I'm back from a company that laminates film onto touchscreens and vehicle displays for other firms. It fits out its own sites and wants twenty machines a year: an enclosed, hand-loaded film laminating machine for flat display panels. Its own technicians will maintain them, so wearing parts and drives must be standard types that any dealer stocks.

What they need:
- Panels and films up to 750 x 500 mm and 5 kg. Sizes change from job to job.
- One operator stands at the front and lays both layers by hand, on surfaces 700 to 1,050 mm above the floor.
- Both layers carry printed marks near their edges. They may start up to 5 mm and half a degree out of line, and must end within 0.2 mm.
- No trapped air. The pressing force must be settable up to 300 N.
- The machine's own part of a cycle takes at most 30 s.
- HEPA-filtered air over the work.
- At most 3,100 mm long, 1,650 deep and 2,250 high over all fittings, and 1,200 kg. It is rolled into place and levelled there.
- Supply: three-phase 380 V, 5 kW at most, and compressed air at 5 to 7 bar through a 12 mm hose.
- Electrical equipment to IEC 60204-1. An emergency stop must not drop the panel, and nobody at the front may reach moving parts during a cycle.

This is a middle-priced machine: sound, but without luxury.

The maker is a general machinery builder. It has sheet-metal work, welding, milling, turning, routing, printing and coating in house or nearby, and suppliers for castings, mouldings, extrusions, rubber and gears. Its mills and lathes take work up to about a metre, so a welded cabinet frame can't be machined.

---

**What the brief asks of the machine**

A 750 x 500 glass panel of 5 kg is 5 / (0.75 x 0.5 x 2,500) = 5.3 mm thick. It must be held face down, laid over the film within 0.2 mm, and pressed from one end to the other so that air can escape.

**1. Two open stations, and a platen that turns over**

The operator lays the panel on a suction platen at the left and the film on a suction mesh at the right, 1,100 mm away. The platen turns about its own centre line and then shuttles over the mesh.
- Stacked stations would shorten the cabinet, but the platen would hide the film from the operator.
- A book hinge midway between the stations loses too. The platen's far edge would swing at 1,020 mm radius, up through the cameras, and about 70 kg at 550 mm needs 380 N m.
- Turned about its own centre, the 880 mm wide platen sweeps a radius of 445 mm. It passes between rail beams whose inner faces stand 460 mm from the axis. Its top reaches 1,315 mm, and the camera lights come no lower than 1,322.

The platen's face lies at 938 mm and the mesh at 780.

**2. Holding and turning the panel**

The platen is 32 mm 6061, pocketed from behind to an 8 mm skin, with 408 holes of 1.5 mm in three zones. The holes span 730 x 480 mm. If the vacuum spreads between them, even 1 kPa holds 350 N against the panel's 49 N. Suction enters through the hollow flip shaft, a 44.6 x 29 mm S355 tube in two 6007 bearings. PET masks, cut for each job, shut the unused holes.

With the platen on edge, its weight pulls with 38 kg x 55 mm + 13 kg x 33 mm + 5 kg x 70 mm = 2.9 kg m, or 28 N m. Reaching 90 degrees/s in 0.3 s adds 4.0 kg m² x 5.2 rad/s² = 21 N m. The axis is rated at 60 N m, from a 750 W servo through a 40:1 reducer; the coupling takes 120. A steel dog lands on a stop at each end of the turn. A swing clamp holds it face up and a V block face down, so gear backlash doesn't set the angle.

**3. The shuttle on a frame that can't be milled**

Each size 25 rail lies on a 15 mm bright steel pad, levelled on jack screws and then grouted with 3 mm of epoxy.

The ball screw stands behind the rear rail, because platen and suction box fill the middle. About 115 kg at 2 m/s² needs 230 N. The servo gives 2.4 N m x 2π / 0.02 m x 0.9 = 680 N. The price is a push 590 mm off centre. An emergency stop from 500 mm/s in 0.04 s takes 115 kg x 12.5 m/s² = 1,440 N, and so 1,440 x 0.59 / 1.06 = 800 N sideways at each end of the carriage. The turning screw acts like another 4.4 kg x (12.5 mm)² / 2 x (2π / 20 mm)² = 34 kg, or 420 N. That makes 1,860 N of the drive's peak of 2,000, before the motor's own rotor; with that and friction, the stop must be worked out before release.

**4. Raising the film evenly**

With the suction box down, the turned platen passes 22 mm above the mesh, or 16 mm with the thickest glass. One screw then pushes four 1:4 wedges 80 mm, which lift the box 20 mm.
- Air cylinders would be cheaper, but they can't stop at a height that suits each glass.
- Four linked screw jacks could, but they must be timed to each other.

The lifted parts weigh an estimated 200 kg at most: 1,960 N, plus 550 N of roller reaction, so I allow 3 kN. That takes 750 N of push plus friction; the screw gives 2.4 x 2π / 0.005 x 0.9 = 2,700 N. The wedges are 42CrMo4, because cam followers roll on them.

**5. Correcting the hand-laid film**

Four cameras, two over each station, read the marks. Four bought slide-and-turntable modules carry the box near its corners; three are driven. One central table would stand where the tray's drive must sink. At 5 mm and half a degree together, a module 320 mm out moves 5 + 2.8 = 7.8 mm of its 10. Each driven screw gives 900 N.

**6. Pressing through the mesh**

A 40 mm polyurethane-covered roller runs 750 mm under the mesh and presses the film up from one end. Two 25 mm cylinders give 2 x 491 mm² x 0.5 MPa = 491 N; after weight and springs I rate them at 400 N. Unsupported, the roller's core would bow 0.32 mm at 400 N over 642 mm, so two small rollers back up its middle 100 mm.

The travel drive gives 1.27 N m x 5 / 23.9 mm x 0.87 = 230 N. The carriage weighs under 10 kg, so 5 m/s² takes 50 N.

While film is laid, a perforated tray supports the mesh. It then drops 160 mm, to 5 mm below the roller's cross beam. Its moving parts weigh about 14 kg, or 135 N, against 250 N from the lead screw.

**7. Clean air, power and stopping**

Two HEPA units stand on the roof's tubes and blow down. Blower exhaust leaves through the rear cover.

Both blowers are fed ahead of the emergency-stop contactors, so a stop leaves the suction on. Every safety stop brakes the drives first and cuts the torque of servos and tray 0.2 s later. A screwed steel hood shuts in the switchgear on the electrical plate, since the doors have no locks.

**Making twenty a year**

Casting patterns and moulds wouldn't pay at this number.
- Frame: S235 tube, mostly 50 x 50 x 2.5, sawn and welded, with threads masked for powder coating.
- Covers and doors: DC01 sheet, laser cut and folded, mostly 1.2 mm.
- Platen, ribs, box floor and walls: routed 6061. Feet, legs and brackets: milled 6061, dowelled where position matters.
- Lift plates and tray: laser-cut 6061, with bores and threads finished afterwards.
- Shaft: turned. With its stubs it is over a metre long, so the stubs are shrunk into a 930 mm tube.
- Guide posts and tray rods: bought hardened shafting with machined ends.
- Bought: servos, reducers, ball screws, rails, bearings, belts, cylinders, alignment modules, camera slides, optics, blowers, filters and all electronics.

**Cables and hoses**

A drag chain on the rear deck feeds the carriage. Slack loops feed the suction box and the turning platen. Two camera units have chains and two have loops. Panel looms rise behind the control boxes.

**Assembly and service**

1. Weld and coat the frame; fit casters, blowers and air parts.
2. Build lift, alignment and suction box on the bench, and lower them into the right bay, onto jack screws and shims.
3. Level and grout the rail pads; fit rails and screw.
4. Fit the platen unit, then correct the lower station's jack screws and shims until mesh and platen are parallel.
5. Fit the wired electrical plate and its hood, then the operator's panels, and run their cables and hoses.
6. Fit decks, drag chain, doors and covers, then cameras and filter units with their leads; home and calibrate.

Doors at the rear and ends open without tools. The mesh frame lifts off after its screws are removed. Endless belts slip over overhung pulleys.

**Check against the brief**

- 750 x 500 mm: met for roller (620 mm wide, 750 mm of travel) and platen (940 x 880 mm). One camera slide stops 15 mm short of the work's end, so marks there rely on the lens's field, estimated at 25 mm each way.
- 5 kg: to be tested; 350 N of hold at 1 kPa, if the vacuum spreads under the whole panel.
- Work heights: met, 780 and 938 mm.
- 5 mm and half a degree together: met for work laid at the station's middle, 7.8 of 10 mm.
- 0.2 mm: to be tested. Position comes from motor encoders; 5 K of warming lengthens 1,100 mm of shuttle screw by 0.06 mm.
- No trapped air: to be tested.
- 300 N: to be tested; 400 N at the cylinders, less what the mesh takes.
- 30 s: to be tested. The moves add up to 21 s at rated speed, before ramps and camera reading.
- HEPA air: filters fitted; flow to be tested.
- Size: met as drawn, about 2,777 x 1,466 x 2,020 mm over handles, knobs and fittings. The light curtain may stand out at most 1,650 - 1,466 = 184 mm past the front knobs; whether that is far enough is to be tested.
- 1,200 kg: to be tested; the pieces add up to an estimated 1,090 without the battery supply, so it will be weighed.
- Rolling and levelling: met, eight casters of 250 kg each.
- 5 kW: to be tested; the rated loads add up to about 3.7 kW before losses, with one large axis, the roller and the alignment running.
- Air supply: met, with a coupling for 12 mm hose and a service unit for up to 10 bar. Pressing with 300 N, plus 91 N for weight and springs, takes 391 N / 982 mm² = 4 bar of the 5, before what the mesh takes.
- IEC 60204-1: designed to it; to be tested. The main switch sits at 630 mm, as 50 mm further down it would fall below the standard's lower limit of 600.
- Panel held in an emergency stop: to be tested. Suction stays on, but stopping the shuttle in 0.04 s needs 5 kg x 12.5 m/s² = 62 N of sideways grip, more than the (350 - 49) x 0.2 = 60 N that 1 kPa gives at a friction of 0.2. The platen's vacuum switches are therefore set to 3 kPa, for 200 N. Holding through a mains failure is missed: the panel drops, so the platen's blower, and the 24 V that holds its starter in, need a battery supply with its own disconnecting switch. It must last until someone has taken off the front covers and propped the panel from below, since the tie bars close the way in above the sill; how long that takes is to be tested.
- No reach from the front: missed. The light curtain ends about 390 mm above the sill of a 910 mm opening. Two-button starting helps only the operator. The curtain must cover the whole opening and stand further forward, as the legs pass 36 mm behind it and a hand at 2 m/s covers 80 mm in 0.04 s; the distance follows from the measured stopping time.
- Standard wearing parts: met for drives, guides, bearings and belts. Roller, wedges, seals and masks are our own. Will the buyer accept these from us as spares?
- Cost: not costed.

Two more trade-offs. A full-size film overhangs the 680 mm tray by 35 mm at each end, where only the mesh carries it. Panel and film must lie at the same place lengthwise, so marks 225 to 317 mm apart fall between what one camera over each station reaches and two cameras' nearest approach. They rely on the lens's field of 25 mm each way: one camera then reaches 225 + 50 = 275 mm, and two start at 317 - 50 = 267. Whether these 8 mm of overlap are enough for work laid 5 mm out of line is to be tested. Cross slides of 220 mm stroke would be shorter, but would miss marks 245 to 297 mm apart: one camera would reach 195 + 50 = 245 mm, and two would start at 347 - 50 = 297.

The model below still lacks the full light curtain and the battery supply. Both must be settled before its release.

design.py (build123d, millimetres) builds the pieces and their assembly, and ends with product, the parts list, where each made piece names the folder of its shop programs. Part 1 of 7:

FILE: design.py
"""Flip-platen film laminator, 750 x 500, with four alignment cameras and two fan filter units."""

import math
from collections import namedtuple
from contextlib import contextmanager
from itertools import combinations, count, product as each

from build123d import *


# Stations. X runs from the cabinet's middle, Y from its front face, Z from the floor.
WORK_Y = 570  # the line through both stations, and the flip axis
PLATEN_X, STATION_X = -450, 650
SHUTTLE_STROKE = STATION_X - PLATEN_X

# ISO metric screws: pitch, clearance hole, counterbore, cap head's diameter, key
Metric = namedtuple("Metric", "pitch clearance counterbore head key")
METRIC = {3: Metric(0.5, 3.4, 6.5, 5.5, 2.5), 4: Metric(0.7, 4.5, 8, 7, 3), 5: Metric(0.8, 5.5, 10, 8.5, 4), 6: Metric(1, 6.6, 11, 10, 5),
          8: Metric(1.25, 9, 15, 13, 6), 10: Metric(1.5, 11, 18, 16, 8), 12: Metric(1.75, 13.5, 20, 18, 10)}
CAP, BUTTON, SUNK, GRUB, HEX = "ISO4762", "ISO7380", "ISO10642", "ISO4026", "ISO4017"
SCREW_WORDS = {CAP: "Cap screw", BUTTON: "Button screw", SUNK: "Countersunk screw", GRUB: "Set screw", HEX: "Hex screw"}
RIVET_NUTS = {4: (6, 9), 5: (7, 10), 6: (9, 12)}  # hole, length as set
PLAY = 0.05  # a side, inside bought slides and motors
LEAD_IN = 0.5
SEAT_FIT = 0.02  # N7 seats for the outer rings
DOWEL_D, DOWEL_L, DOWEL_TIGHT, DOWEL_SLIP = 6, 16, 5.99, 6.02  # ISO 2338; reamed tight in one part and free in the other
SHRINK_FIT = 0.03  # stubs in their tubes

# Bought drive parts, to their catalogue sizes
Servo = namedtuple("Servo", "flange length pilot shaft nose circle screw ear")
BRAKE_SERVO = Servo(80, 160, 70, 19, 35, 90, 6, 8)  # 750 W, 2.4 N m
ROLLER_SERVO = Servo(60, 110, 50, 14, 30, 70, 5, 7)  # 400 W, 1.27 N m
ALIGN_SERVO = Servo(40, 80, 30, 8, 25, 46, 4, 5)  # 100 W, 0.32 N m
Rail = namedtuple("Rail", "width height screw grip top block_w block_l holes block_screw deep")
RAIL_25 = Rail(23, 22, 6, 13, 40, 48, 84, 35, 6, 8)  # HGR25 with HGH25CA
RAIL_15 = Rail(15, 15, 4, 9.5, 28, 34, 61, 26, 4, 5)  # HGR15 with HGH15CA
RAIL_PITCH = 60
# A ball screw with its support unit, coupling and nut, measured from the motor's flange
Kit = namedtuple("Kit", "servo height length ears foot foot_screw d journal stub coupling nut nut_l flange flats flange_t nut_holes nut_screw")
LARGE_KIT = Kit(BRAKE_SERVO, 44, 100, 50, 14, 8, 25, 20, 15, 40, 40, 60, 62, 48, 10, ((-18, -18), (-18, 18), (18, -18), (18, 18)), 6)
SMALL_KIT = Kit(ALIGN_SERVO, 22, 62, 27, 8, 5, 12, 10, 8, 20, 20, 28, 37, 24, 8, ((-14.5, 0), (14.5, 0)), 4)
SLEEVE_NOSE = 5
Support = namedtuple("Support", "height top length width body foot ears")
EF20 = Support(30, 58, 26, 95, 56, 25, 37.5)
HOUSING_W, HOUSING_H, HOUSING_L = 72, 56, 40
HOUSING_HOLES = (28, 12)
Bearing = namedtuple("Bearing", "bore outside width")
BEARING_6007, BEARING_6002, BEARING_6901, BEARING_6204 = Bearing(35, 62, 14), Bearing(15, 32, 9), Bearing(12, 24, 6), Bearing(20, 47, 14)
STOP_W, STOP_T, STOP_H, STOP_HOLES = 40, 20, 38, 13
BUFFER_Z, BUFFER_D, BUFFER_L = 30, 14, 15
SENSOR_L, SENSOR_W, SENSING = 30, 17, 3  # the gap to what is sensed
SENSOR_EYE, LIMIT_PAST = 8, 2  # a limit switch trips so far past the working stroke

# Frame
LENGTH, DEPTH = 2770, 1400
TUBE, TUBE_WALL, TUBE_R = 50, 2.5, 4
FOOT_Z, SILL_Z, HEAD_Z, ROOF_Z = 90, 770, 1680, 1825  # frame's underside, sill's top, header's underside, roof
FLOOR_Z, TOP_Z = FOOT_Z + TUBE, HEAD_Z + TUBE
INNER_L, INNER_D = LENGTH - 2 * TUBE, DEPTH - 2 * TUBE
CORNER_X, MID_X = (LENGTH - TUBE) / 2, 435
POST_Y = (TUBE / 2, DEPTH - TUBE / 2)
LOW_H, HIGH_H = SILL_Z - TUBE - FLOOR_Z, HEAD_Z - SILL_Z
LOW_Z, HIGH_Z = FLOOR_Z + LOW_H / 2, SILL_Z + HIGH_H / 2
WIDE_BAY, MID_BAY = CORNER_X - MID_X - TUBE, 2 * MID_X - TUBE
BAY_X = (CORNER_X + MID_X) / 2
PARTITION_Y, LEDGE_Z = 1080, 1150
NICHE_H, NICHE_D = HEAD_Z - LEDGE_Z, DEPTH - 2 * TUBE - PARTITION_Y
BEARER_X = 270
CROSS_X = (-1085, -MID_X, STATION_X - BEARER_X, STATION_X + BEARER_X)
SKID_X, SKID_CAP = 683, 2
BEAM_W, BEAM_H, BEAM_WALL, BEAM_Z = 60, 80, 3, 564  # under the shuttle's rails
BEAM_L, BEAM_X, GAUGE = 2400, 90, 980
PAD_W, PAD_T = 40, 12
# No machine here can mill the welded frame, so the rails' pads, of bright drawn bar, are levelled on jack screws and then grouted
BED_W, BED_T, GROUT_W, GROUT_T = 55, 15, 50, 3
BED_PITCH, BED_SCREW_Y, BED_JACK_X = 320, 19, 25
RAIL_Z = BEAM_Z + BEAM_H + GROUT_T + BED_T
SCREW_Y, SCREW_BEAM_L, SCREW_PAD_T = 1160, 1750, 10
BEARER_L, BEARER_Z, BEARER_PAD_T, BEARER_POSTS = 840, 246, 10, 300  # under the lower station
CASTER_PLATE, CASTER_PLATE_T, CASTER_HOLES = 90, 10, 58
CASTER_H = FOOT_Z - CASTER_PLATE_T
FFU_L, FFU_W, FFU_Y, FFU_TOP, FAN_BOX, FAN_TOP = 1078, 575, 548, 1965, 350, 2020
FFU_X, FFU_SEAT = 540, 262
CAMERA_X = (-818, -180, 317, 945)
HANGER_W, HANGER_T, HANGER_L, HANGER_Y = 40, 20, 640, 560
CHAIN_TRAY_W, CHAIN_TRAY_L, CHAIN_TRAY_Y, CHAIN_OFFSET = 45, 660, 520, -105

# Covers and doors
SKIN, STOUT = 1.2, 2
GAP, RETURN = 3, 20
COVER_SCREW_IN, STRIP_W, STRIP_T = 20, 35, 5
CONTACT_WASHER_D, CONTACT_WASHER_T = 14, 1
TAB, TAB_T = 30, 5
PIVOT_IN, PIVOT_DEEP, PIVOT_D, PIVOT_SHOULDER, DOOR_LIFT, DOOR_SWING = 16, 9, 6, 4, 1.6, 134
HANDLE_W, HANDLE_H, HANDLE_IN, HANDLE_CUT = 30, 110, 47, (24, 100)
STIFFENER_W, STIFFENER_H, STIFFENER_L = 20, 16, 896
CATCH_L, CATCH_W, CATCH_H = 70, 16, 14
KEEPER_L, KEEPER_H = 35, 14
FASCIA_H = ROOF_Z - SKIN - TOP_Z
DECK_T, DECK_SLOT, DECK_ARM_L = 2.5, 40, 120
EARTH_STUD_L, LOOM_HOLE, LEAD_HOLE, FEED_CUT = 8, 40, 8.5, (150, 90)
LEFT_BOX_W, RIGHT_BOX_W, BOX_DEEP = 285, 170, 54

# Operator's panels
SCREEN_W, SCREEN_H, SCREEN_Z, SCREEN_CUT = 190, 145, 1233, (170, 125)
LAMP_Z, ESTOP_Z, START_Z, SWITCH_Z, VACUUM_Z, GAUGE_Z = 1362, 1105, 1010, 914, 1230, 817
LEFT_SPREAD, RIGHT_SPREAD = 70, 41
BUTTON_HOLE, GLAND_HOLE, SWITCH_CUT, GAUGE_HOLE = 22.5, 20.5, 31, 43
WAYS_L, WAYS_W, WAYS_H, WAYS_Z = 100, 30, 24, 1520  # the terminal strip in each box
CURTAIN, CURTAIN_L, CURTAIN_Z, CURTAIN_Y, CURTAIN_LEAD_Z = 27, 345, 817, 24, 1186
MONITOR_W, MONITOR_H, MONITOR_Z, MONITOR_Y = 450, 290, 1231, 1140

# Lower station: lift. X and Y are from the station's middle
BOX_L, BOX_WIDE, PLATE_T = 980, 840, 20
LEVEL_SHIM, JACK_Y = 4, 360  # the station is jacked until its mesh lies parallel to the platen and at its height, and then shimmed
BASE_Z = BEARER_Z + TUBE + BEARER_PAD_T + LEVEL_SHIM
BASE_TOP, LIFT_Z = BASE_Z + PLATE_T, 450
LIFT_STROKE, WEDGE_RATIO, LIFT_LEAD = 20, 4, 5
WEDGE_STROKE, WEDGE_OVER = LIFT_STROKE * WEDGE_RATIO, 4  # the buffers stand so far beyond each end of the stroke
LIFT_OVER = WEDGE_OVER / WEDGE_RATIO
WEDGE_X, FOLLOWER_Y = 330, 250
WEDGE_L, WEDGE_W, WEDGE_EAR, WEDGE_LOW, WEDGE_HOLES = 140, 16, 6, 14, 60
WEDGE_Y = (-FOLLOWER_Y - WEDGE_STROKE / 2, FOLLOWER_Y - WEDGE_STROKE / 2)
WEDGE_RAIL_L, WEDGE_FRAME_T, WEDGE_ARM_W = 160, 8, 44
WEDGE_Z = BASE_TOP + RAIL_15.top + WEDGE_FRAME_T
FOLLOWER_D, FOLLOWER_W = 30, 14
FOLLOWER_Z = WEDGE_Z + WEDGE_LOW + FOLLOWER_D / 2 * math.hypot(1, 1 / WEDGE_RATIO)
FOLLOWER_X, FOLLOWER_BLOCK = WEDGE_X - WEDGE_W / 2 - 1, (16, 50, 70)
LIFT_MOTOR_Y, LIFT_NUT_Y, LIFT_SCREW_END = -385, -270, 262
POST_X, POST_SPREAD, POST_D, POST_L, POST_SPIGOT = 440, 370, 30, 160, 25
WELL_L, WELL_W = 470, 270  # the tray's yoke sinks through the lift plate here

# Lower station: alignment
MODULE_X, MODULE_Y, MODULE_H = 320, 270, 75
ALIGN_STROKE, FREE_STROKE, ALIGN_LEAD = 10, 12, 2
ALIGN_MOTOR_X, ALIGN_NUT_X, ALIGN_SCREW_END = 155, 48, 150

# Lower station: suction box
MESH_Z, MESH_FRAME_L, MESH_FRAME_W, MESH_BAR_W, MESH_BAR_T = 780, 1020, 880, 50, 20
FILM, MASK_L, MASK_W = 0.2, 830, 720
JOB, MASK_LAP = (530, 390), 5  # the film of the job in hand, up to 750 x 500, laps so far over its mask
WALL, GASKET, GASKET_ROOM = 12, 6, 4  # the foam is squeezed by a third
BOX_Z = LIFT_Z + PLATE_T + MODULE_H
WALL_Z = BOX_Z + WALL
WALL_H = MESH_Z - MESH_BAR_T - GASKET_ROOM - WALL_Z
INSIDE_X, INSIDE_Y = BOX_L / 2 - WALL, BOX_WIDE / 2 - WALL
RIM_BLOCK_L, RIM_BLOCK = 50, 20
PORT_Y, PORT_X = 95, 75  # suction port and cable glands in the floor

# Lower station: roller and tray
ROLLER_D, ROLLER_L, ROLLER_Z, ROLLER_STROKE, ROLLER_LIFT = 40, 620, 754, 750, 10
ROLLER_OVER = 10  # run-in and run-out beyond each end of the stroke
CORE_D, CORE_WALL, CORE_SOCKET = 30, 2.5, (26, 20)
ROLLER_RAIL_L, ROLLER_RAIL_Z = 850, 690
CHEEK_T, CHEEK_H = 10, 75
CROSS_BEAM_Z, CROSS_BEAM_W, CROSS_BEAM_T, BEAM_T = 625, 50, 20, 15
CROSS_BEAM_L = 2 * (INSIDE_Y - SENSOR_W - SENSING)
CYLINDER_Y, CYLINDER_H = 200, 55
LIFT_BEAM_Z = CROSS_BEAM_Z + CROSS_BEAM_T + CYLINDER_H
LIFT_BEAM_W, BRACKET_Y, BRACKET_T = 44, 318, 14
BACKER_D, BACKER_L, BACKER_X, BACKER_PIN = 16, 100, 12, 6
BACKER_Z = ROLLER_Z - math.sqrt(((ROLLER_D + BACKER_D) / 2) ** 2 - BACKER_X**2)
SHAFT_X, SHAFT_Z, CROSS_SHAFT_D, CROSS_SHAFT_L = 445, 700, 15, 728
PULLEY_TEETH, BELT_PITCH, PULLEY_D, PULLEY_W, PULLEY_HUB = 30, 5, 46.6, 20, 8  # HTD 5M
BELT_Y, BELT_W, BELT_T, DRIVE_CENTRES = 352, 15, 2.2, 100
DRIVE_BELT_Y = PULLEY_W + PULLEY_HUB - BELT_Y  # all pulleys are overhung, so that the endless belts slip on
PILLOW_T, PILLOW_H, PILLOW_SPAN, SHIM = 14, 46, 80, 2  # two blocks, a short span apart, carry the drive's end of the shaft
TAKE_UP = 3  # the motor plate slides so far each way, to tension the short belt
Reducer = namedtuple("Reducer", "servo flange length pilot shaft nose circle screw ratio")
ROLLER_REDUCER = Reducer(ROLLER_SERVO, 60, 75, 50, 14, 42, 70, 5, 5)
MOTOR_PLATE_Y, MOTOR_PLATE_T = DRIVE_BELT_Y + 32, 10
TRAY_L, TRAY_W, TRAY_T, TRAY_DROP, TRAY_LEAD = 680, 600, 8, 160, 10
TRAY_HOLE, TRAY_PITCH = 10, 40
TRAY_ROD_X, TRAY_ROD_Y, TRAY_ROD_D, YOKE_Z, YOKE_T = 190, 90, 20, 515, 10
TRAY_MOTOR = Servo(57, 116, 38.1, 12, 220, 66.7, 4, 5)  # NEMA 23 with encoder and brake; it hangs under the yoke
TRAY_NUT_D, TRAY_NUT_T = 18.5, 7

# Shuttle
LEG_X, LEG_W, LEG_T, LEG_TOP, LEG_FRONT = (-985, 75), 100, 25, 928, 60
LUG_L, LUG_H, LUG_HOLES, CHAIN_LUG_T = 150, 18, 63, 4
FOOT_W, FOOT_T, FOOT_NOSE, FOOT_NOSE_H = 56, 15, (43, 53), 16  # a nose at each end of the rail block meets the buffer
SHUTTLE_OVER = 15  # from each station to its buffers
LEG_Z = RAIL_Z + RAIL_25.top + FOOT_T
SHUTTLE_RAIL_X = (sum(LEG_X) + SHUTTLE_STROKE) / 2
SHUTTLE_RAIL_L = LEG_X[1] - LEG_X[0] + SHUTTLE_STROKE + 2 * (FOOT_NOSE[1] + SHUTTLE_OVER + BUFFER_L)
BED_L = SHUTTLE_RAIL_L + 2 * STOP_T + 20
SHUTTLE_MOTOR_X, SHUTTLE_SCREW_END, SHUTTLE_LEAD, TAIL = -90, 1325, 20, 22
SHUTTLE_SCREW_Z = RAIL_Z + RAIL_25.top - HOUSING_H / 2
MOTOR_PACKER_T, TAIL_PACKER_T = (SHUTTLE_SCREW_Z - unit.height - BEAM_Z - TUBE - SCREW_PAD_T for unit in (LARGE_KIT, EF20))
TIE_H, TIE_T, TIE_TOP, TIE_X = 60, 10, 801, (-960, 50)

# Flip
FLIP_Z, FACE_Z = 870, 938  # face down, the platen lies 2 above the lifted mesh, and the roller can rise 2 past it
PLATEN_L, PLATEN_W, PLATEN_T, BACK_T = 940, 880, 32, 6
PLATEN_SKIN, ZONE_W, ZONE_D, BAND_D, BAND_Y = 8, 220, 530, 125, 355  # pockets behind the face
SUCTION_HOLE, SUCTION_PITCH = 1.5, 30
SEAL_L, SEAL_W, SEAL_GROOVE, SEAL_DEEP = 232, 562, 7, 2.4  # one seal round each zone, squeezed by a fifth
PLATEN_WINDOW, PLATEN_WINDOW_AT = (280, 230), (45, 130)
RIB_PITCH, RIB_L, RIB_T, RIB_BELLY, RIB_TIP = 260, 720, 16, 45, 18
RIB_HOLES, RIB_SCREW_Y = ((70, 30), (175, 28), (225, 22), (272, 16)), (120, 320)
FLIP_STOCK_D, FLIP_TUBE_D, FLIP_BORE, FLIP_TUBE_X = 45, 44.6, 29, (-930, 0)  # tube 45 x 8, ground for the ribs
FLIP_SOCKET, SHAFT_PIN_D, SHAFT_PIN_HOLE, SHAFT_PIN_L, SHAFT_PIN_IN = (30, 40), 8, 7.99, 40, 18
ZONE_SWITCH_X, ZONE_SWITCH_L = 60, 20
END_BEAM_X, END_BEAM_T, END_BEAM_H = (-965, 35), 25, 105  # inner faces
END_BEAM_L = 2 * (WORK_Y - LEG_FRONT - LEG_T)
BEAM_SCREW_Z, BEAM_PIN_Z, LEG_HOLE_Z, LEG_PIN_X = (831, 874, 917), (852, 896), 816, 35
FLIP_CAP_D, FLIP_CAP_T, FLIP_CAP_HOLES = 86, 6, 26
FLIP_REDUCER = Reducer(BRAKE_SERVO, 90, 120, 80, 22, 46, 100, 6, 40)
CASE_L, CASE_W, CASE_H, CASE_T = 60, 130, 96, 15
FLIP_COUPLING_Z = (7, 49)  # from the beam
DOG_Y, DOG_W, DOG_L, DOG_NECK, DOG_LUG = 395, 30, 40, 26, 24
DOG_CHEEK, DOG_GAP = 4, 2  # the cheek shuts the V notch toward the two switches, and is their target
VEE, LOCK_STROKE, LOCK_SEAT, LOCK_W, LOCK_H, LOCK_L = 10, 10, 9, 20, 16, 24  # the V block seats before its piston does
CLAMP_X, CLAMP_REACH, CLAMP_TOP, CLAMP_ARM, CLAMP_SWING = -1005, 65, 1000, 22, 90
CLAMP_LIFT, CLAMP_SPARE = 5, 2  # it rises before it swings, and lands on the dog before its piston bottoms

# Camera units
SLIDE_W, SLIDE_H, TABLE_L, TABLE_TOP, SLIDE_LEAD = 54, 50, 60, 35, 5
Slide = namedtuple("Slide", "length start travel")  # from the motor's flange; start is where the table's travel begins
Y_SLIDE, X_SLIDE = Slide(770, 165, 520), Slide(355, 38, 250)  # each lens reaches 10 past both long edges of the largest work
STEPPER = Servo(57, 76, 38.1, 8, 21, 66.7, 4, 5)  # NEMA 23
KNOB_D, KNOB_T, KNOB_GAP = 47, 12, 2
Y_SLIDE_FRONT, CROSS_SLIDE_Y = 210, 525
ADAPTER_L, ADAPTER_W, ADAPTER_T, ADAPTER_HOLES = 125, 50, 15, 96
CHAINED = (0, 2)  # these units have a drag chain; the others a loose loom
BRACKET_W, BRACKET_H, BRACKET_LEFT = 90, 120, 33
CROSS_SLIDE_BACK = (95, 191, 95, 191)  # how far each cross slide's motor flange stands left of its Y slide
HEAD_X = (-702, -267, 422, 835)
HEAD_DROP = (7, 7, 22, 22)  # each focus stage, from the top of its travel
FOCUS_STROKE, FOCUS_Y = 25, -75
HEAD_W, HEAD_TOP, HEAD_H, HEAD_T = 72, 39, 190, 8
STAGE_W, STAGE_T, SLIDER_L = 50, 10, 50
MOUNT_W, MOUNT_Y, MOUNT_T = 56, (-130, 75), 6  # the camera's plate, from the middle of the slider
CAMERA, CAMERA_L, CAMERA_Y, SPACER_T = 29, 42, 42, 12
LENS_D, LENS_L = 28, 84
LIGHT_W, LIGHT_H, LIGHT_D, LIGHT_Y = 65, 67, 100, -115

# Controls, blowers and air
PANEL_L, PANEL_H, PANEL_Z, PANEL_T, PAN_T = 1030, 540, 430, 4, 2.5
Device = namedtuple("Device", "width height deep")
SERVO_DRIVE, SMALL_DRIVE, INVERTER, SUPPLY = Device(55, 160, 150), Device(42, 160, 130), Device(90, 160, 140), Device(60, 130, 120)
BREAKER, CONTACTOR, SAFETY_RELAY, PLC, TERMINALS = Device(108, 90, 75), Device(45, 80, 90), Device(45, 100, 115), Device(220, 90, 85), Device(250, 50, 45)
BRANCH_BREAKERS, STARTER = Device(72, 90, 75), Device(45, 100, 110)
COMPUTER, LIGHT_CONTROLLER, STEPPER_DRIVER = Device(330, 150, 130), Device(120, 130, 100), Device(34, 110, 76)
VALVE_BANK, AIR_SET, PROPORTIONAL_VALVE, SUCTION_VALVE = Device(130, 100, 70), Device(90, 60, 170), Device(50, 50, 100), Device(70, 80, 100)
BLOWER_X, BLOWER_Y, AIR_Y, SUCTION_Y = (-900, -620), 1200, 700, 930
EAR = 14
TOP_ROW, LOW_ROW, DUCT_Y, DUCT_W, DUCT_H, DUCT_L = 160, -105, 25, 60, 60, 700
BLOWER_D, BLOWER_AXIS, BLOWER_MOUNT, BLOWER_FEET = 250, 150, 20, (70, 55)
EXHAUST_Y, EXHAUST_Z = 960, 500
HOOD_L, HOOD_H, HOOD_SEAL, HOOD_GAP = PANEL_L - 10, PANEL_H - 10, 3, 2  # the foam is squeezed by a third
PILLAR_L, PILLAR_X, PILLAR_Y = 215, 445, 250
ENTRY_X, ENTRY_CUT, VENT, VENT_CUT, VENT_LOW = 395, (70, 64), 148, 124, -170

# The hang of the cameras' leads, by unit
CHAIN_FRONT, CHAIN_LOW, BEHIND_SLIDE = {0: 360, 2: 300}, {0: 1470, 2: 1420}, 600
HEAD_SIDE, LOOP_W, LOOP_LOW = (58, -58, -58, 80), {1: 90, 3: 150}, {1: 1425, 3: 1392}


# ================================================================ Drawing aids
UP, DOWN, RIGHT, LEFT, BACK, FRONT = (0, 0, 1), (0, 0, -1), (1, 0, 0), (-1, 0, 0), (0, 1, 0), (0, -1, 0)
CUT = Mode.SUBTRACT
HANGING = (Align.CENTER, Align.CENTER, Align.MAX)
Screws = namedtuple("Screws", "kind d length seats grip sink")


def at(x=0, y=0, z=0, way=UP, along=None):
    """A place whose z axis points that way. If that is level, its y axis points up."""
    return Location(Plane((x, y, z), along or (RIGHT if way[2] else (-way[1], way[0], 0)), way))


def pair(half, middle=0):
    return (middle - half, middle + half)


def row(number, pitch, middle=0):
    return tuple(middle + (k - (number - 1) / 2) * pitch for k in range(number))


def grid(*axes):
    """Every point of the given x, y and z values."""
    return list(each(*(v if isinstance(v, tuple) else (v,) for v in axes)))


def span(size):
    return sorted(size) if isinstance(size, tuple) else (-size / 2, size / 2)


def block(x, y, z, mode=Mode.ADD):
    """A box in the part being built. Each size is centred, or runs (from, to)."""
    spans = [span(v) for v in (x, y, z)]
    with Locations(tuple(sum(s) / 2 for s in spans)):
        Box(*(b - a for a, b in spans), mode=mode)


def rod(d, length, mode=Mode.ADD, axis="Z", on=((0, 0),)):
    """A cylinder along that axis, through each of the points "on" (the two other coordinates)."""
    a, b = span(length)
    with Locations(*((*p[:"XYZ".index(axis)], (a + b) / 2, *p["XYZ".index(axis):]) for p in on)):
        Cylinder(d / 2, b - a, rotation={"X": (0, 90, 0), "Y": (90, 0, 0), "Z": (0, 0, 0)}[axis], mode=mode)


def turned(*points):
    """Revolves a profile of (diameter, z) points about Z."""
    with BuildSketch(Plane.XZ) as profile:
        Polygon(*((d / 2, z) for d, z in points), align=None)
    revolve(profile.sketch, Axis.Z)


def plate(length, width, thickness, corner=0):
    """A plate from z = 0 up, with round corners."""
    with BuildSketch() as outline:
        RectangleRounded(length, width, corner) if corner else Rectangle(length, width)
    extrude(outline.sketch, thickness)


def window(length, width, z, corner, on=((0, 0),)):
    """Cuts round-cornered openings or pockets between two heights."""
    with BuildSketch(Plane.XY.offset(z[0])) as opening:
        with Locations(*on):
            RectangleRounded(length, width, corner)
    extrude(opening.sketch, z[1] - z[0], mode=CUT)


def tray(width, height, depth, t, sides=(LEFT, RIGHT, FRONT, BACK)):
    """A sheet with its outer face at z = 0, and flanges folded down on those sides at an inner radius of t."""
    bend = 2 * t
    x, y = [(-size / 2 + bend * (low in sides), size / 2 - bend * (high in sides)) for size, low, high in ((width, LEFT, RIGHT), (height, FRONT, BACK))]
    block(x, y, (-t, 0))
    for side in sides:
        root = (x[side[0] > 0], sum(y) / 2, -bend) if side[0] else (sum(x) / 2, y[side[1] > 0], -bend)
        with BuildSketch(Plane(root, side, Vector(side).cross(Vector(UP)))) as flange:
            with BuildLine():
                Polyline((t, 0), (t, bend - depth), (bend, bend - depth), (bend, 0))
                CenterArc((0, 0), bend, 0, 90)
                Line((0, bend), (0, t))
                CenterArc((0, 0), t, 0, 90)
            make_face()
        extrude(flange.sketch, (y[1] - y[0] if side[0] else x[1] - x[0]) / 2, both=True)


def screws(d, length, frames, points, grip, way=UP, kind=CAP, sink=0):
    """Like screws at these points of each frame, heads facing that way and sunk so deep. They clamp "grip" before the thread begins."""
    frames = frames if isinstance(frames, list) else [frames]
    return Screws(kind, d, length, [frame * at(*p, way) * Pos(0, 0, -sink) for frame in frames for p in points], grip - sink, sink)


def clear(place, *sets):
    """Clearance holes, counterbores and countersinks for these screws, in the part that stands at that place."""
    for s in sets:
        with Locations(*(place.inverse() * seat for seat in s.seats)):
            rod(METRIC[s.d].clearance, (-s.grip, 0), CUT)
            if s.sink:
                rod(METRIC[s.d].counterbore, (0, s.sink), CUT)
            if s.kind == SUNK:
                Cone(s.d / 2, 1.12 * s.d, 0.62 * s.d, align=HANGING, mode=CUT)


def tap(place, *sets, through=0):
    """Tapped holes for these screws: through a wall so thick, or blind with the drill's run-out."""
    for s in sets:
        pitch = METRIC[s.d].pitch
        end = s.grip + through if through else math.ceil(s.length + 1.5 * pitch)
        with Locations(*(place.inverse() * seat for seat in s.seats)):
            rod(s.d, (-end, -s.grip), CUT)
            if not through:
                floor = math.ceil(end + 2 * pitch)
                rod(s.d - pitch, (-floor, -end), CUT)
                with Locations((0, 0, -floor)):
                    Cone(0, (s.d - pitch) / 2, 0.3 * (s.d - pitch), align=HANGING, mode=CUT)


def pins(frames, points, way=UP):
    """The middles of dowels at these points of each frame; that way lies the part that slips onto them."""
    return [frame * at(*p, way) for frame in (frames if isinstance(frames, list) else [frames]) for p in points]


def ream(place, d, dowels, through=0):
    """Dowel holes, tight or free: through a wall so thick, or blind with the drill's point."""
    deep = DOWEL_L / 2 + 2
    with Locations(*(place.inverse() * pin * Rot(180 * (d == DOWEL_SLIP), 0, 0) for pin in dowels)):
        rod(d, pair(through) if through else (-deep, 0), CUT)
        if not through:
            with Locations((0, 0, -deep)):
                Cone(0, (d - 0.25) / 2, 0.3 * (d - 0.25), align=HANGING, mode=CUT)


def nut_places(s):
    return [seat * Pos(0, 0, -s.grip) for seat in s.seats]


def pierce(place, wall, *sets):
    """Countersunk holes through a thin wall, for the rivet nuts of these screws."""
    for s in sets:
        hole = RIVET_NUTS[s.d][0]
        with Locations(*(place.inverse() * nut for nut in nut_places(s))):
            rod(hole, (-wall, 0), CUT)
            Cone(hole / 2, hole / 2 + LEAD_IN, LEAD_IN, align=HANGING, mode=CUT)


def thread(d, pitch, start, end, male=False):
    return {"male": male, "d": d, "pitch": pitch, "from": list(start), "to": list(end)}


def threads(place, s, first=None):
    """The tapped holes of a bought part, for the first screws of a set."""
    ends = [[(place.inverse() * seat * Pos(0, 0, -z)).position for z in (s.grip, s.length + 1)] for seat in s.seats[:first]]
    return [thread(s.d, METRIC[s.d].pitch, *([round(v, 3) for v in p] for p in two)) for two in ends]


def servo_holes(s):
    return grid(pair(round(s.circle / math.sqrt(8), 1)), pair(round(s.circle / math.sqrt(8), 1)))


def motor_screws(s, frames):
    return screws(s.screw, {4: 12, 5: 16, 6: 16}[s.screw], frames, [(*p, -s.ear) for p in servo_holes(s)], s.ear, DOWN)


def foot_screws(kit, frames, packer=0):
    return screws(kit.foot_screw, 30 if packer else {5: 16, 8: 22}[kit.foot_screw], frames, grid(pair(kit.ears), kit.foot - kit.height, (12, kit.length - 12)), kit.foot + packer, BACK)


def nut_screws(kit, frames):
    return screws(kit.nut_screw, {4: 16, 6: 20}[kit.nut_screw], frames, [(*p, 0) for p in kit.nut_holes], kit.flange_t, DOWN)


def rail_screws(r, length, frames):
    return screws(r.screw, {4: 16, 6: 20}[r.screw], frames, grid(row(int((length - 20) // RAIL_PITCH) + 1, RAIL_PITCH), 0, r.height), r.height, sink=r.height - r.grip)


def block_holes(r, z):
    return grid(pair(r.holes / 2), pair(r.holes / 2), r.top + z)


def stop_screws(frames):
    return screws(5, 40, frames, grid(0, pair(STOP_HOLES), STOP_H), STOP_H, sink=7)


def sensor_screws(frames):
    return screws(3, 18, frames, grid(-6, pair(4.5), SENSOR_W), SENSOR_W, sink=3.5)


# ---------------------------------------------------------------- Standard screws
def make_screw(kind, d, length):
    m = METRIC[d]
    height = {CAP: d, BUTTON: 0.55 * d}.get(kind, 0)
    head = {CAP: [(d, 0), (m.head, 0), (m.head, 0.9 * d), (m.head - 0.2 * d, d)],
            BUTTON: [(d, 0), (1.9 * d, 0), (1.9 * d, 0.1 * d), (1.5 * d, 0.38 * d), (0.8 * d, height)],
            SUNK: [(d, -0.62 * d), (2.24 * d, 0)]}.get(kind, [(d, 0)])
    with BuildPart() as screw:
        turned((0, -length), (0.76 * d, -length), (d, 0.12 * d - length), *head, (0, height))
        with BuildSketch(Plane.XY.offset(height)):
            RegularPolygon({CAP: m.key, HEX: m.head}.get(kind, d / 2) / 2, 6, major_radius=False)
        extrude(amount=2 * d / 3) if kind == HEX else extrude(amount=-0.45 * d, mode=CUT)
    return screw.part


def parallel_pin(d, length):
    with BuildPart() as pin:
        rod(d, (0, length))
        chamfer(pin.edges().filter_by(GeomType.CIRCLE), 0.1 * d)
    return pin.part


def make_dowel():
    return parallel_pin(DOWEL_D, DOWEL_L)


def hex_nut(d, flats, height):
    with BuildPart() as nut:
        with BuildSketch():
            RegularPolygon(flats / 2, 6, major_radius=False)
            Circle(d / 2, mode=CUT)
        extrude(amount=height)
    return nut.part


def rivet_nut(d):  # without the fold that setting raises behind the wall
    hole, length = RIVET_NUTS[d]
    with BuildPart() as nut:
        turned((d, -length), (hole, -length), (hole, -LEAD_IN), (hole + 2 * LEAD_IN, 0), (d, 0))
    return nut.part


def rivet_thread(d):
    return [thread(d, METRIC[d].pitch, (0, 0, 0), (0, 0, -RIVET_NUTS[d][1]))]


def make_rivet_nut_m4():
    return rivet_nut(4)


def make_rivet_nut_m5():
    return rivet_nut(5)


def make_rivet_nut_m6():
    return rivet_nut(6)


# ---------------------------------------------------------------- Bought drive parts
def servo_case(s):
    """The flange is at z = 0, the shaft points to +z, the plugs stand on +x."""
    with BuildPart() as case:
        block(s.flange, s.flange, (-s.length, 0))
        chamfer(case.edges().filter_by(Axis.Z), 1.5)
        with Locations(*servo_holes(s)):
            rod(METRIC[s.screw].head + 8, (-s.length, -s.ear), CUT)
        for x, y in servo_holes(s):
            block((x, 2 * x), (y, 2 * y), (-s.length, -s.ear), CUT)
        rod(s.pilot, (0, 2.5))
        for z in (-0.85 * s.length, -0.55 * s.length):  # encoder and power plugs
            block((s.flange / 2, s.flange / 2 + 10), 0.35 * s.flange, pair(8, z))
        rod(s.shaft + 2 * PLAY, (-15, 3), CUT)
        rod(s.flange / 2 + 2 * PLAY, (-s.length / 2 - PLAY, -15 + PLAY), CUT)
        clear(Location(), motor_screws(s, Location()))
    return case.part


def servo_rotor(s):
    with BuildPart() as rotor:
        turned((0, -s.length / 2), (s.flange / 2, -s.length / 2), (s.flange / 2, -15), (s.shaft, -15), (s.shaft, s.nose - LEAD_IN), (s.shaft - 2 * LEAD_IN, s.nose), (0, s.nose))
    return rotor.part


def rail(r, length):
    """Along x, standing on z = 0."""
    with BuildPart() as bar:
        block(length, r.width, (0, r.height))
        for side in (-1, 1):  # raceways
            block(length, (side * 0.38 * r.width, side * r.width), (0.35 * r.height, 0.7 * r.height), CUT)
        clear(Location(), rail_screws(r, length, Location()))
    return bar.part


def rail_block(r):
    with BuildPart() as runner:
        block(0.7 * r.block_l, r.block_w, (0.25 * r.height, r.top))
        block(r.block_l, r.block_w - 2, (0.25 * r.height, r.top - 1))  # end caps and wipers
        block(r.block_l, 0.76 * r.width + 2 * PLAY, (0, r.height), CUT)
        for z in ((0, 0.35 * r.height + PLAY), (0.7 * r.height - PLAY, r.height + PLAY)):
            block(r.block_l, r.width + 2 * PLAY, z, CUT)
        rod(r.block_screw, (r.top - r.deep, r.top), CUT, on=[p[:2] for p in block_holes(r, 0)])
    return runner.part


def block_threads(r):
    return [thread(r.block_screw, METRIC[r.block_screw].pitch, a, b) for a, b in zip(block_holes(r, 0), block_holes(r, -r.deep))]


def sleeve_profile(kit):
    start = 0.7 * kit.length
    return [(1.6 * kit.journal, start - 4), (1.6 * kit.journal, start + 4), (2.2 * kit.journal, start + 4), (2.2 * kit.journal, kit.length - 4), (1.4 * kit.journal, kit.length - 4), (1.4 * kit.journal, kit.length + SLEEVE_NOSE)]


def support_housing(kit):
    """Motor bracket and fixed bearing in one. It stands on y = -height."""
    s, start = kit.servo, 0.7 * kit.length
    with BuildPart() as housing:
        block(s.flange + 2, (-kit.height, s.flange / 2 + 1), (0, kit.length))
        block(2 * kit.ears + 2.2 * kit.foot_screw, (-kit.height, kit.foot - kit.height), (0, kit.length))
        rod(s.pilot + PLAY, (0, 4), CUT)
        rod(kit.coupling + 6, (0, start), CUT)
        block(kit.coupling + 4, (0, s.flange), (10, start - 4), CUT)  # the coupling is tightened through here
        rod(1.6 * kit.journal + 2 * PLAY, (start, start + 4), CUT)
        rod(2.2 * kit.journal + 2 * PLAY, (start + 4 - PLAY, kit.length - 4 + PLAY), CUT)
        rod(1.4 * kit.journal + 2 * PLAY, (start, kit.length), CUT)
        tap(Location(), motor_screws(s, Location()))
        clear(Location(), foot_screws(kit, Location()))
    return housing.part


def support_sleeve(kit):
    """The inner rings of the paired angular-contact bearings, with spacer and lock nut."""
    profile = sleeve_profile(kit)
    with BuildPart() as sleeve:
        turned((kit.journal, profile[0][1]), *profile, (kit.journal, profile[-1][1]))
    return sleeve.part


def coupling(d, z, bores):
    """A clamp coupling with a disc pack in its middle."""
    middle = sum(z) / 2
    with BuildPart() as part:
        turned((bores[0], z[0]), (d - 1, z[0]), (d, z[0] + 0.5), (d, middle - 2), (d - 4, middle - 2), (d - 4, middle + 2), (d, middle + 2), (d, z[1] - 0.5), (d - 1, z[1]), (bores[1], z[1]), (bores[1], middle), (bores[0], middle))
    return part.part


def kit_coupling(kit):
    return coupling(kit.coupling, pair(0.2 * kit.length, kit.servo.nose + 1), (kit.servo.shaft, kit.stub))


def ball_screw(kit, end, tail=0):
    start, shoulder, neck = kit.servo.nose + 2, kit.length + SLEEVE_NOSE, 0.7 * kit.length - 4
    last = [(kit.d, end), (kit.journal, end), (kit.journal, end + tail - 1), (kit.journal - 2, end + tail)] if tail else [(kit.d, end - 1), (kit.d - 2, end)]
    with BuildPart() as screw:
        turned((0, start), (kit.stub - 1, start), (kit.stub, start + LEAD_IN), (kit.stub, neck), (kit.journal, neck), (kit.journal, shoulder), (kit.d, shoulder), *last, (0, end + tail))
    return screw.part


def ball_nut(kit):
    with BuildPart() as nut:
        rod(kit.flange, (0, kit.flange_t))
        block(kit.flange, kit.flats, (0, kit.flange_t), Mode.INTERSECT)
        rod(kit.nut - PLAY, (0, kit.nut_l))
        rod(kit.d + 2 * PLAY, (0, kit.nut_l), CUT)
        clear(Location(), nut_screws(kit, Location()))
    return nut.part


def ring(b, outer):
    """A ball bearing's ring from z = 0; the outer one holds the balls and seals, and lies round the inner one's raceway."""
    split, race = b.bore + 0.32 * (b.outside - b.bore), (0.3 * b.width, 0.7 * b.width)
    gap = PLAY * outer
    edge = [(split + gap, 0), (split + gap, race[0] - gap / 2), (split + gap + 2, race[0] - gap / 2), (split + gap + 2, race[1] + gap / 2), (split + gap, race[1] + gap / 2), (split + gap, b.width)]
    d = b.outside if outer else b.bore
    with BuildPart() as part:
        turned((d, 0), *edge, (d, b.width))
    return part.part


def make_brake_servo():
    return servo_case(BRAKE_SERVO)


def make_brake_servo_rotor():
    return servo_rotor(BRAKE_SERVO)


def make_rail_block_25():
    return rail_block(RAIL_25)


def make_rail_block_15():
    return rail_block(RAIL_15)


def make_large_support_unit():
    return support_housing(LARGE_KIT)


def make_large_support_sleeve():
    return support_sleeve(LARGE_KIT)


def make_large_coupling():
    return kit_coupling(LARGE_KIT)


HOUSING_POINTS = grid(pair(HOUSING_HOLES[0]), -HOUSING_H / 2 - 8, pair(HOUSING_HOLES[1], HOUSING_L / 2))
HOUSING_ON_NUT = Pos(0, 0, LARGE_KIT.flange_t)


def make_nut_housing():
    with BuildPart() as housing:
        plate(HOUSING_W, HOUSING_H, HOUSING_L, 2)
        rod(LARGE_KIT.nut, (0, HOUSING_L), CUT)
        chamfer(housing.edges().filter_by(GeomType.CIRCLE).filter_by(lambda e: e.radius > 10).sort_by(Axis.Z)[0], LEAD_IN)
        tap(HOUSING_ON_NUT, nut_screws(LARGE_KIT, Location()))
        tap(Location(), screws(6, 20, Location(), HOUSING_POINTS, 8, FRONT))
    return housing.part


BUFFER_ON_STOP = at(STOP_T / 2, 0, BUFFER_Z, RIGHT)


def make_stop_block():
    with BuildPart() as stop:
        plate(STOP_T, STOP_W, STOP_H, 2)
        rod(5, STOP_T, CUT, "X", [(0, BUFFER_Z)])
        clear(Location(), stop_screws(Location()))
    return stop.part


def make_buffer():
    with BuildPart() as buffer:
        turned((0, -10), (5, -10), (5, 0), (BUFFER_D, 0), (BUFFER_D, BUFFER_L - 1), (BUFFER_D - 2, BUFFER_L), (0, BUFFER_L))
    return buffer.part


def proximity_switch(face):
    with BuildPart() as switch:
        plate(SENSOR_L, SENSOR_W, SENSOR_W, 1)
        clear(Location(), sensor_screws(Location()))
        with Locations(face):
            rod(12, (-0.2, 0), CUT)
    return switch.part


def make_end_proximity_switch():
    return proximity_switch(at(SENSOR_L / 2, 0, SENSOR_W / 2, RIGHT))


def make_top_proximity_switch():
    return proximity_switch(at(SENSOR_EYE, 0, SENSOR_W))


# ---------------------------------------------------------------- Cabinet: places and screws
CASTER_AT = [at(x, y, CASTER_H) * Rot(0, 0, turn) for y, turn in ((CASTER_PLATE / 2, 0), (DEPTH - CASTER_PLATE / 2, 180)) for x in (*pair((LENGTH - CASTER_PLATE) / 2), *pair(MID_X))]
CASTER_SCREWS = screws(6, 10, CASTER_AT, grid(pair(CASTER_HOLES / 2), pair(CASTER_HOLES / 2), -4), 4, DOWN, HEX)

Opening = namedtuple("Opening", "place width height")  # z points out of the cabinet, y up
SIDE_W = PARTITION_Y - TUBE
BAYS = ((-BAY_X, WIDE_BAY), (0, MID_BAY), (BAY_X, WIDE_BAY))
FRONT_BAYS = [Opening(at(x, 0, LOW_Z, FRONT), w, LOW_H) for x, w in BAYS]
REAR_BAYS = [Opening(at(x, DEPTH, LOW_Z, BACK), w, LOW_H) for x, w in BAYS]
NICHE_BAYS = [Opening(at(x, PARTITION_Y, LEDGE_Z + NICHE_H / 2, FRONT), WIDE_BAY, NICHE_H) for x in pair(BAY_X)]
END_BAY = Opening(at(LENGTH / 2, DEPTH / 2, LOW_Z, RIGHT), INNER_D, LOW_H)
COVERS = {"Wide cover": [FRONT_BAYS[0], FRONT_BAYS[2], REAR_BAYS[2]], "Middle cover": [FRONT_BAYS[1], REAR_BAYS[1]], "Inlet cover": [REAR_BAYS[0]],
          "End cover": [END_BAY], "Partition cover": NICHE_BAYS}
STRIPS = {WIDE_BAY: "Wide cover strip", MID_BAY: "Middle cover strip", INNER_D: "End cover strip"}
DOORS = {"Side door": [Opening(at(side * LENGTH / 2, TUBE + SIDE_W / 2, HIGH_Z, (side, 0, 0)), SIDE_W, HIGH_H) for side in (-1, 1)],
         "Base door": [Opening(at(-LENGTH / 2, DEPTH / 2, LOW_Z, LEFT), INNER_D, LOW_H)],
         "Wide rear door": [Opening(at(x, DEPTH, HIGH_Z, BACK), WIDE_BAY, HIGH_H) for x in pair(BAY_X)],
         "Middle rear door": [Opening(at(0, DEPTH, HIGH_Z, BACK), MID_BAY, HIGH_H)]}
DOORWAYS = [o for openings in DOORS.values() for o in openings]


def cover_screws(o):
    inset = GAP + COVER_SCREW_IN
    return screws(5, 8, o.place, grid(row(3, o.width / 2 - inset), pair(o.height / 2 - inset), CONTACT_WASHER_T), SKIN + CONTACT_WASHER_T, kind=BUTTON)


def strip_places(o):
    return [o.place * Rot(0, 0, turn) * Pos(0, (o.height - STRIP_W) / 2, -SKIN - STRIP_T) for turn in (0, 180)]


def leaf_size(o):
    return (o.width - 3 * GAP) / 2, o.height - 4


def leaf_places(o):
    """Each leaf's +x points to its hinged edge."""
    return [o.place * Pos(0, DOOR_LIFT - 2, 0) * Rot(0, 0, turn) * Pos((leaf_size(o)[0] + GAP) / 2, 0, 0) for turn in (0, 180)]


def pivot_places(o, side):
    """On the sill and under the header; z points into the doorway."""
    return [o.place * at(side * (o.width / 2 - GAP - PIVOT_IN), end * o.height / 2, -PIVOT_DEEP, (0, -end, 0)) for end in (-1, 1)]


def catch_place(o):
    return o.place * at(0, o.height / 2, -RETURN - CATCH_W / 2, FRONT)


def keeper_place(o, side):
    """In the leaf's free upper corner, flush with the edges of its flanges."""
    return o.place * Pos(side * (GAP / 2 + SKIN + KEEPER_L / 2), DOOR_LIFT - 2 + leaf_size(o)[1] / 2 - SKIN - KEEPER_H / 2, -RETURN)


def catch_screws(frames):
    return screws(4, 22, frames, grid(pair(25), 0, CATCH_H), CATCH_H)


def pivot_thread(frames):
    return screws(5, 9, frames, [(0, 0, 0)], 0)


def earth_place(o, side):
    """On the inside of a leaf, by its upper pivot."""
    return o.place * at(side * (o.width / 2 - GAP - PIVOT_IN - 60), o.height / 2 - 30, -SKIN, DOWN)


PIVOT_HOLES = pivot_thread([p for o in DOORWAYS for side in (-1, 1) for p in pivot_places(o, side)])
CATCH_SCREWS = catch_screws([catch_place(o) for o in DOORWAYS])


def curtain_screws(frames):
    return screws(4, 8, frames, grid(0, pair(105), -STOUT), STOUT, DOWN)


def long_rail(y, top):
    return at(0, y, top - TUBE / 2, RIGHT)


def cross_rail(x, top, y=DEPTH / 2):
    return at(x, y, top - TUBE / 2, BACK)


DOOR_RAILS = {"Rear sill": long_rail(POST_Y[1], SILL_Z), "Rear header": long_rail(POST_Y[1], TOP_Z), "Left bottom rail": cross_rail(-CORNER_X, FLOOR_Z),
              "Left sill": cross_rail(-CORNER_X, SILL_Z), "Right sill": cross_rail(CORNER_X, SILL_Z), "Left header": cross_rail(-CORNER_X, TOP_Z), "Right header": cross_rail(CORNER_X, TOP_Z)}
RAIL_Y = pair(GAUGE / 2, WORK_Y)
BOX_AT = {"Left": at(LEFT_BOX_W / 2 - INNER_L / 2, 0, HIGH_Z, FRONT), "Right": at(INNER_L / 2 - RIGHT_BOX_W / 2, 0, HIGH_Z, FRONT)}
BOX_W = {"Left": LEFT_BOX_W, "Right": RIGHT_BOX_W}
BACK_TABS = {side: [BOX_AT[side] * Rot(0, 0, turn) * Pos(0, HIGH_H / 2 - STOUT - TAB / 2, -BOX_DEEP) for turn in (0, 180)] for side in BOX_AT}
BACK_SCREWS = {side: screws(5, 8, BACK_TABS[side], [(0, 0, -SKIN)], SKIN, DOWN, BUTTON) for side in BOX_AT}
DECK_Z = SILL_Z - DECK_T
REAR_DECK_Y, END_DECK_X = (RAIL_Y[1] + DECK_SLOT, DEPTH - TUBE), (STATION_X + 540, INNER_L / 2)
REAR_DECK_TABS = [Pos(x, REAR_DECK_Y[0] + 70, DECK_Z - TAB_T) for x in pair((INNER_L - TAB) / 2)]
REAR_DECK_ARMS = [at(x, DEPTH - TUBE - DECK_ARM_L / 2, DECK_Z - PAD_T, along=BACK) for x in pair(40) + pair(550) + pair(1100)]
END_DECK_ARMS = [Pos((INNER_L - DECK_ARM_L) / 2, y, DECK_Z - PAD_T) for y in row(3, 380, WORK_Y)]
REAR_DECK_AT, END_DECK_AT = [Pos(x, sum(REAR_DECK_Y) / 2, SILL_Z) for x in pair(INNER_L / 4)], Pos(sum(END_DECK_X) / 2, WORK_Y, SILL_Z)
*REAR_DECK_SCREWS, END_DECK_SCREWS = (screws(5, 8, lugs, [(0, 0, t + DECK_T)], DECK_T, kind=BUTTON) for lugs, t in ((REAR_DECK_TABS, TAB_T), (REAR_DECK_ARMS, PAD_T), (END_DECK_ARMS, PAD_T)))
SHELF_AT = Pos(0, PARTITION_Y + TUBE + NICHE_D / 2, LEDGE_Z)
FLOOR_X = (-CORNER_X, *CROSS_X, CORNER_X)
FEED_X, FEED_Y = -270, 1230  # the shuttle's drag chain is fed through the deck here
FEED_AT = Pos(FEED_X - 50, FEED_Y, SILL_Z)


def panel_spot(side, x, z):
    return BOX_AT[side] * Pos(x, z - HIGH_Z, 0)


ESTOP_AT = [panel_spot(side, 0, ESTOP_Z) for side in BOX_AT]
START_AT = [panel_spot(side, x, START_Z) for side, spread in (("Left", LEFT_SPREAD), ("Right", RIGHT_SPREAD)) for x in pair(spread)]
HALT_AT, LAMP_AT, BUZZER_AT = (panel_spot("Left", x, LAMP_Z) for x in row(3, LEFT_SPREAD))
SWITCH_AT = [panel_spot("Left", 0, SWITCH_Z), *(panel_spot("Right", x, VACUUM_Z) for x in pair(RIGHT_SPREAD))]
SCREEN_AT, REGULATOR_AT, GAUGE_AT = panel_spot("Left", 0, SCREEN_Z), panel_spot("Right", 0, SWITCH_Z), panel_spot("Right", 0, GAUGE_Z)
ROUND_DEVICES = [*ESTOP_AT, *START_AT, HALT_AT, LAMP_AT, BUZZER_AT, REGULATOR_AT]
SCREEN_SCREWS = screws(3, 6, SCREEN_AT, grid(pair(60), pair(SCREEN_CUT[1] / 2 + 5), -STOUT), STOUT, DOWN)
CURTAIN_AT = [at(side * (INNER_L / 2 - width), CURTAIN_Y, CURTAIN_Z + CURTAIN_L / 2, (-side, 0, 0)) for side, width in ((-1, LEFT_BOX_W), (1, RIGHT_BOX_W))]
INLET_AT, AIR_AT, ISOLATOR_AT = (REAR_BAYS[0].place * Pos(x, y, 0) for x, y in ((330, -170), (250, -170), (330, 200)))
EXHAUST_AT = [at(x + 30, DEPTH, EXHAUST_Z, BACK) for x in BLOWER_X]

LEAD_HOLE_AT = [place * Pos(0, CURTAIN_LEAD_Z - CURTAIN_Z - CURTAIN_L / 2, 0) for place in CURTAIN_AT]
INLET_EARTH_AT, FRAME_EARTH_AT = REAR_BAYS[0].place * at(400, -80, -SKIN, DOWN), at(CROSS_X[0], RAIL_Y[1] + TUBE / 2, 200, BACK)
NICHE_WALL_AT = [at(side * MID_BAY / 2, PARTITION_Y + TUBE + NICHE_D / 2, LEDGE_Z + NICHE_H / 2, (-side, 0, 0)) for side in (-1, 1)]
NICHE_HOLES = grid(pair(55), 50 - NICHE_H / 2)
FFU_AT = [Pos(x, FFU_Y, TOP_Z) for x in pair(FFU_X)]
HANGER_AT = [Pos(x, HANGER_Y, HEAD_Z - HANGER_T) for x in CAMERA_X]
HANGER_HOLES = grid(pair(10), pair(200), HANGER_T)
HANGER_SCREWS = screws(5, 30, HANGER_AT, HANGER_HOLES, HANGER_T)


# ---------------------------------------------------------------- Cabinet: welded frame
def tube(length, width=TUBE, height=TUBE, wall=TUBE_WALL, place=None):
    """Square or rectangular tube along z. With a place, it is drilled for the door pivots and catches that fall on it."""
    with BuildPart() as member:
        with BuildSketch():
            RectangleRounded(width, height, TUBE_R)
            RectangleRounded(width - 2 * wall, height - 2 * wall, TUBE_R - wall, mode=CUT)
        extrude(amount=length / 2, both=True)
        if place:
            pierce(place, wall, PIVOT_HOLES, CATCH_SCREWS)
    return member.part


def make_corner_post():
    return tube(TOP_Z - FOOT_Z)


def make_long_rail():
    return tube(INNER_L)


def make_cross_rail():
    return tube(INNER_D)


def make_lower_post():
    return tube(LOW_H)


def make_upper_post():
    return tube(HIGH_H)


def make_partition_post():
    return tube(NICHE_H)


def make_rear_sill():
    return tube(INNER_L, place=DOOR_RAILS["Rear sill"])


def make_rear_header():
    return tube(INNER_L, place=DOOR_RAILS["Rear header"])


def make_left_bottom_rail():
    return tube(INNER_D, place=DOOR_RAILS["Left bottom rail"])


def make_left_sill():
    return tube(INNER_D, place=DOOR_RAILS["Left sill"])


def make_right_sill():
    return tube(INNER_D, place=DOOR_RAILS["Right sill"])


def make_left_header():
    return tube(INNER_D, place=DOOR_RAILS["Left header"])


def make_right_header():
    return tube(INNER_D, place=DOOR_RAILS["Right header"])


STRUT_L = FFU_Y - FFU_SEAT - 1.5 * TUBE


def make_roof_strut():
    return tube(STRUT_L)


def make_skid():
    return tube(DEPTH - 2 * SKID_CAP)


def make_skid_cap():
    with BuildPart() as cap:
        plate(TUBE, TUBE, SKID_CAP, TUBE_R)
    return cap.part


def make_rail_beam():  # drilled in the welded frame, through the two pads set parallel
    with BuildPart() as beam:
        add(tube(BEAM_L, BEAM_W, BEAM_H, BEAM_WALL))
        pierce(RAIL_BEAM_AT[0], BEAM_WALL, BED_SCREWS[0])
    return beam.part


def make_beam_post():
    return tube(BEAM_Z - FLOOR_Z)


def make_bearer():
    return tube(BEARER_L)


def make_bearer_post():
    return tube(BEARER_Z - FLOOR_Z)


def make_caster_plate():
    with BuildPart() as pad:
        plate(CASTER_PLATE, CASTER_PLATE, CASTER_PLATE_T, 3)
        tap(CASTER_AT[0], CASTER_SCREWS, through=CASTER_PLATE_T)
    return pad.part


def make_slide_hanger():
    with BuildPart() as hanger:
        plate(HANGER_W, HANGER_L, HANGER_T)
        clear(HANGER_AT[0], HANGER_SCREWS)
    return hanger.part


def make_chain_tray():
    with BuildPart() as channel:
        tray(CHAIN_TRAY_W, CHAIN_TRAY_L, 15, SKIN, (LEFT, RIGHT))
    return channel.part


def strip(o):
    with BuildPart() as bar:
        plate(o.width - 4 * GAP - 4 * SKIN, STRIP_W, STRIP_T)
        tap(strip_places(o)[0], cover_screws(o), through=STRIP_T)
    return bar.part


def make_wide_cover_strip():
    return strip(FRONT_BAYS[0])


def make_middle_cover_strip():
    return strip(FRONT_BAYS[1])


def make_end_cover_strip():
    return strip(END_BAY)


def make_fixing_tab():
    with BuildPart() as tab:
        plate(TAB, TAB, TAB_T)
        rod(5, (0, TAB_T), CUT)
    return tab.part


def make_deck_arm():
    with BuildPart() as arm:
        plate(DECK_ARM_L, TAB, PAD_T)
        rod(5, (0, PAD_T), CUT)
    return arm.part


# ---------------------------------------------------------------- Cabinet: sheet metal
def folded_sheet(width, height, depth, sides=(LEFT, RIGHT, FRONT, BACK), t=SKIN):
    with BuildPart() as sheet:
        tray(width, height, depth, t, sides)
    return sheet.part


def make_long_fascia():
    return folded_sheet(LENGTH, FASCIA_H, RETURN, (FRONT,))


def make_end_fascia():
    return folded_sheet(DEPTH - 2 * RETURN, FASCIA_H, RETURN, (FRONT, BACK))
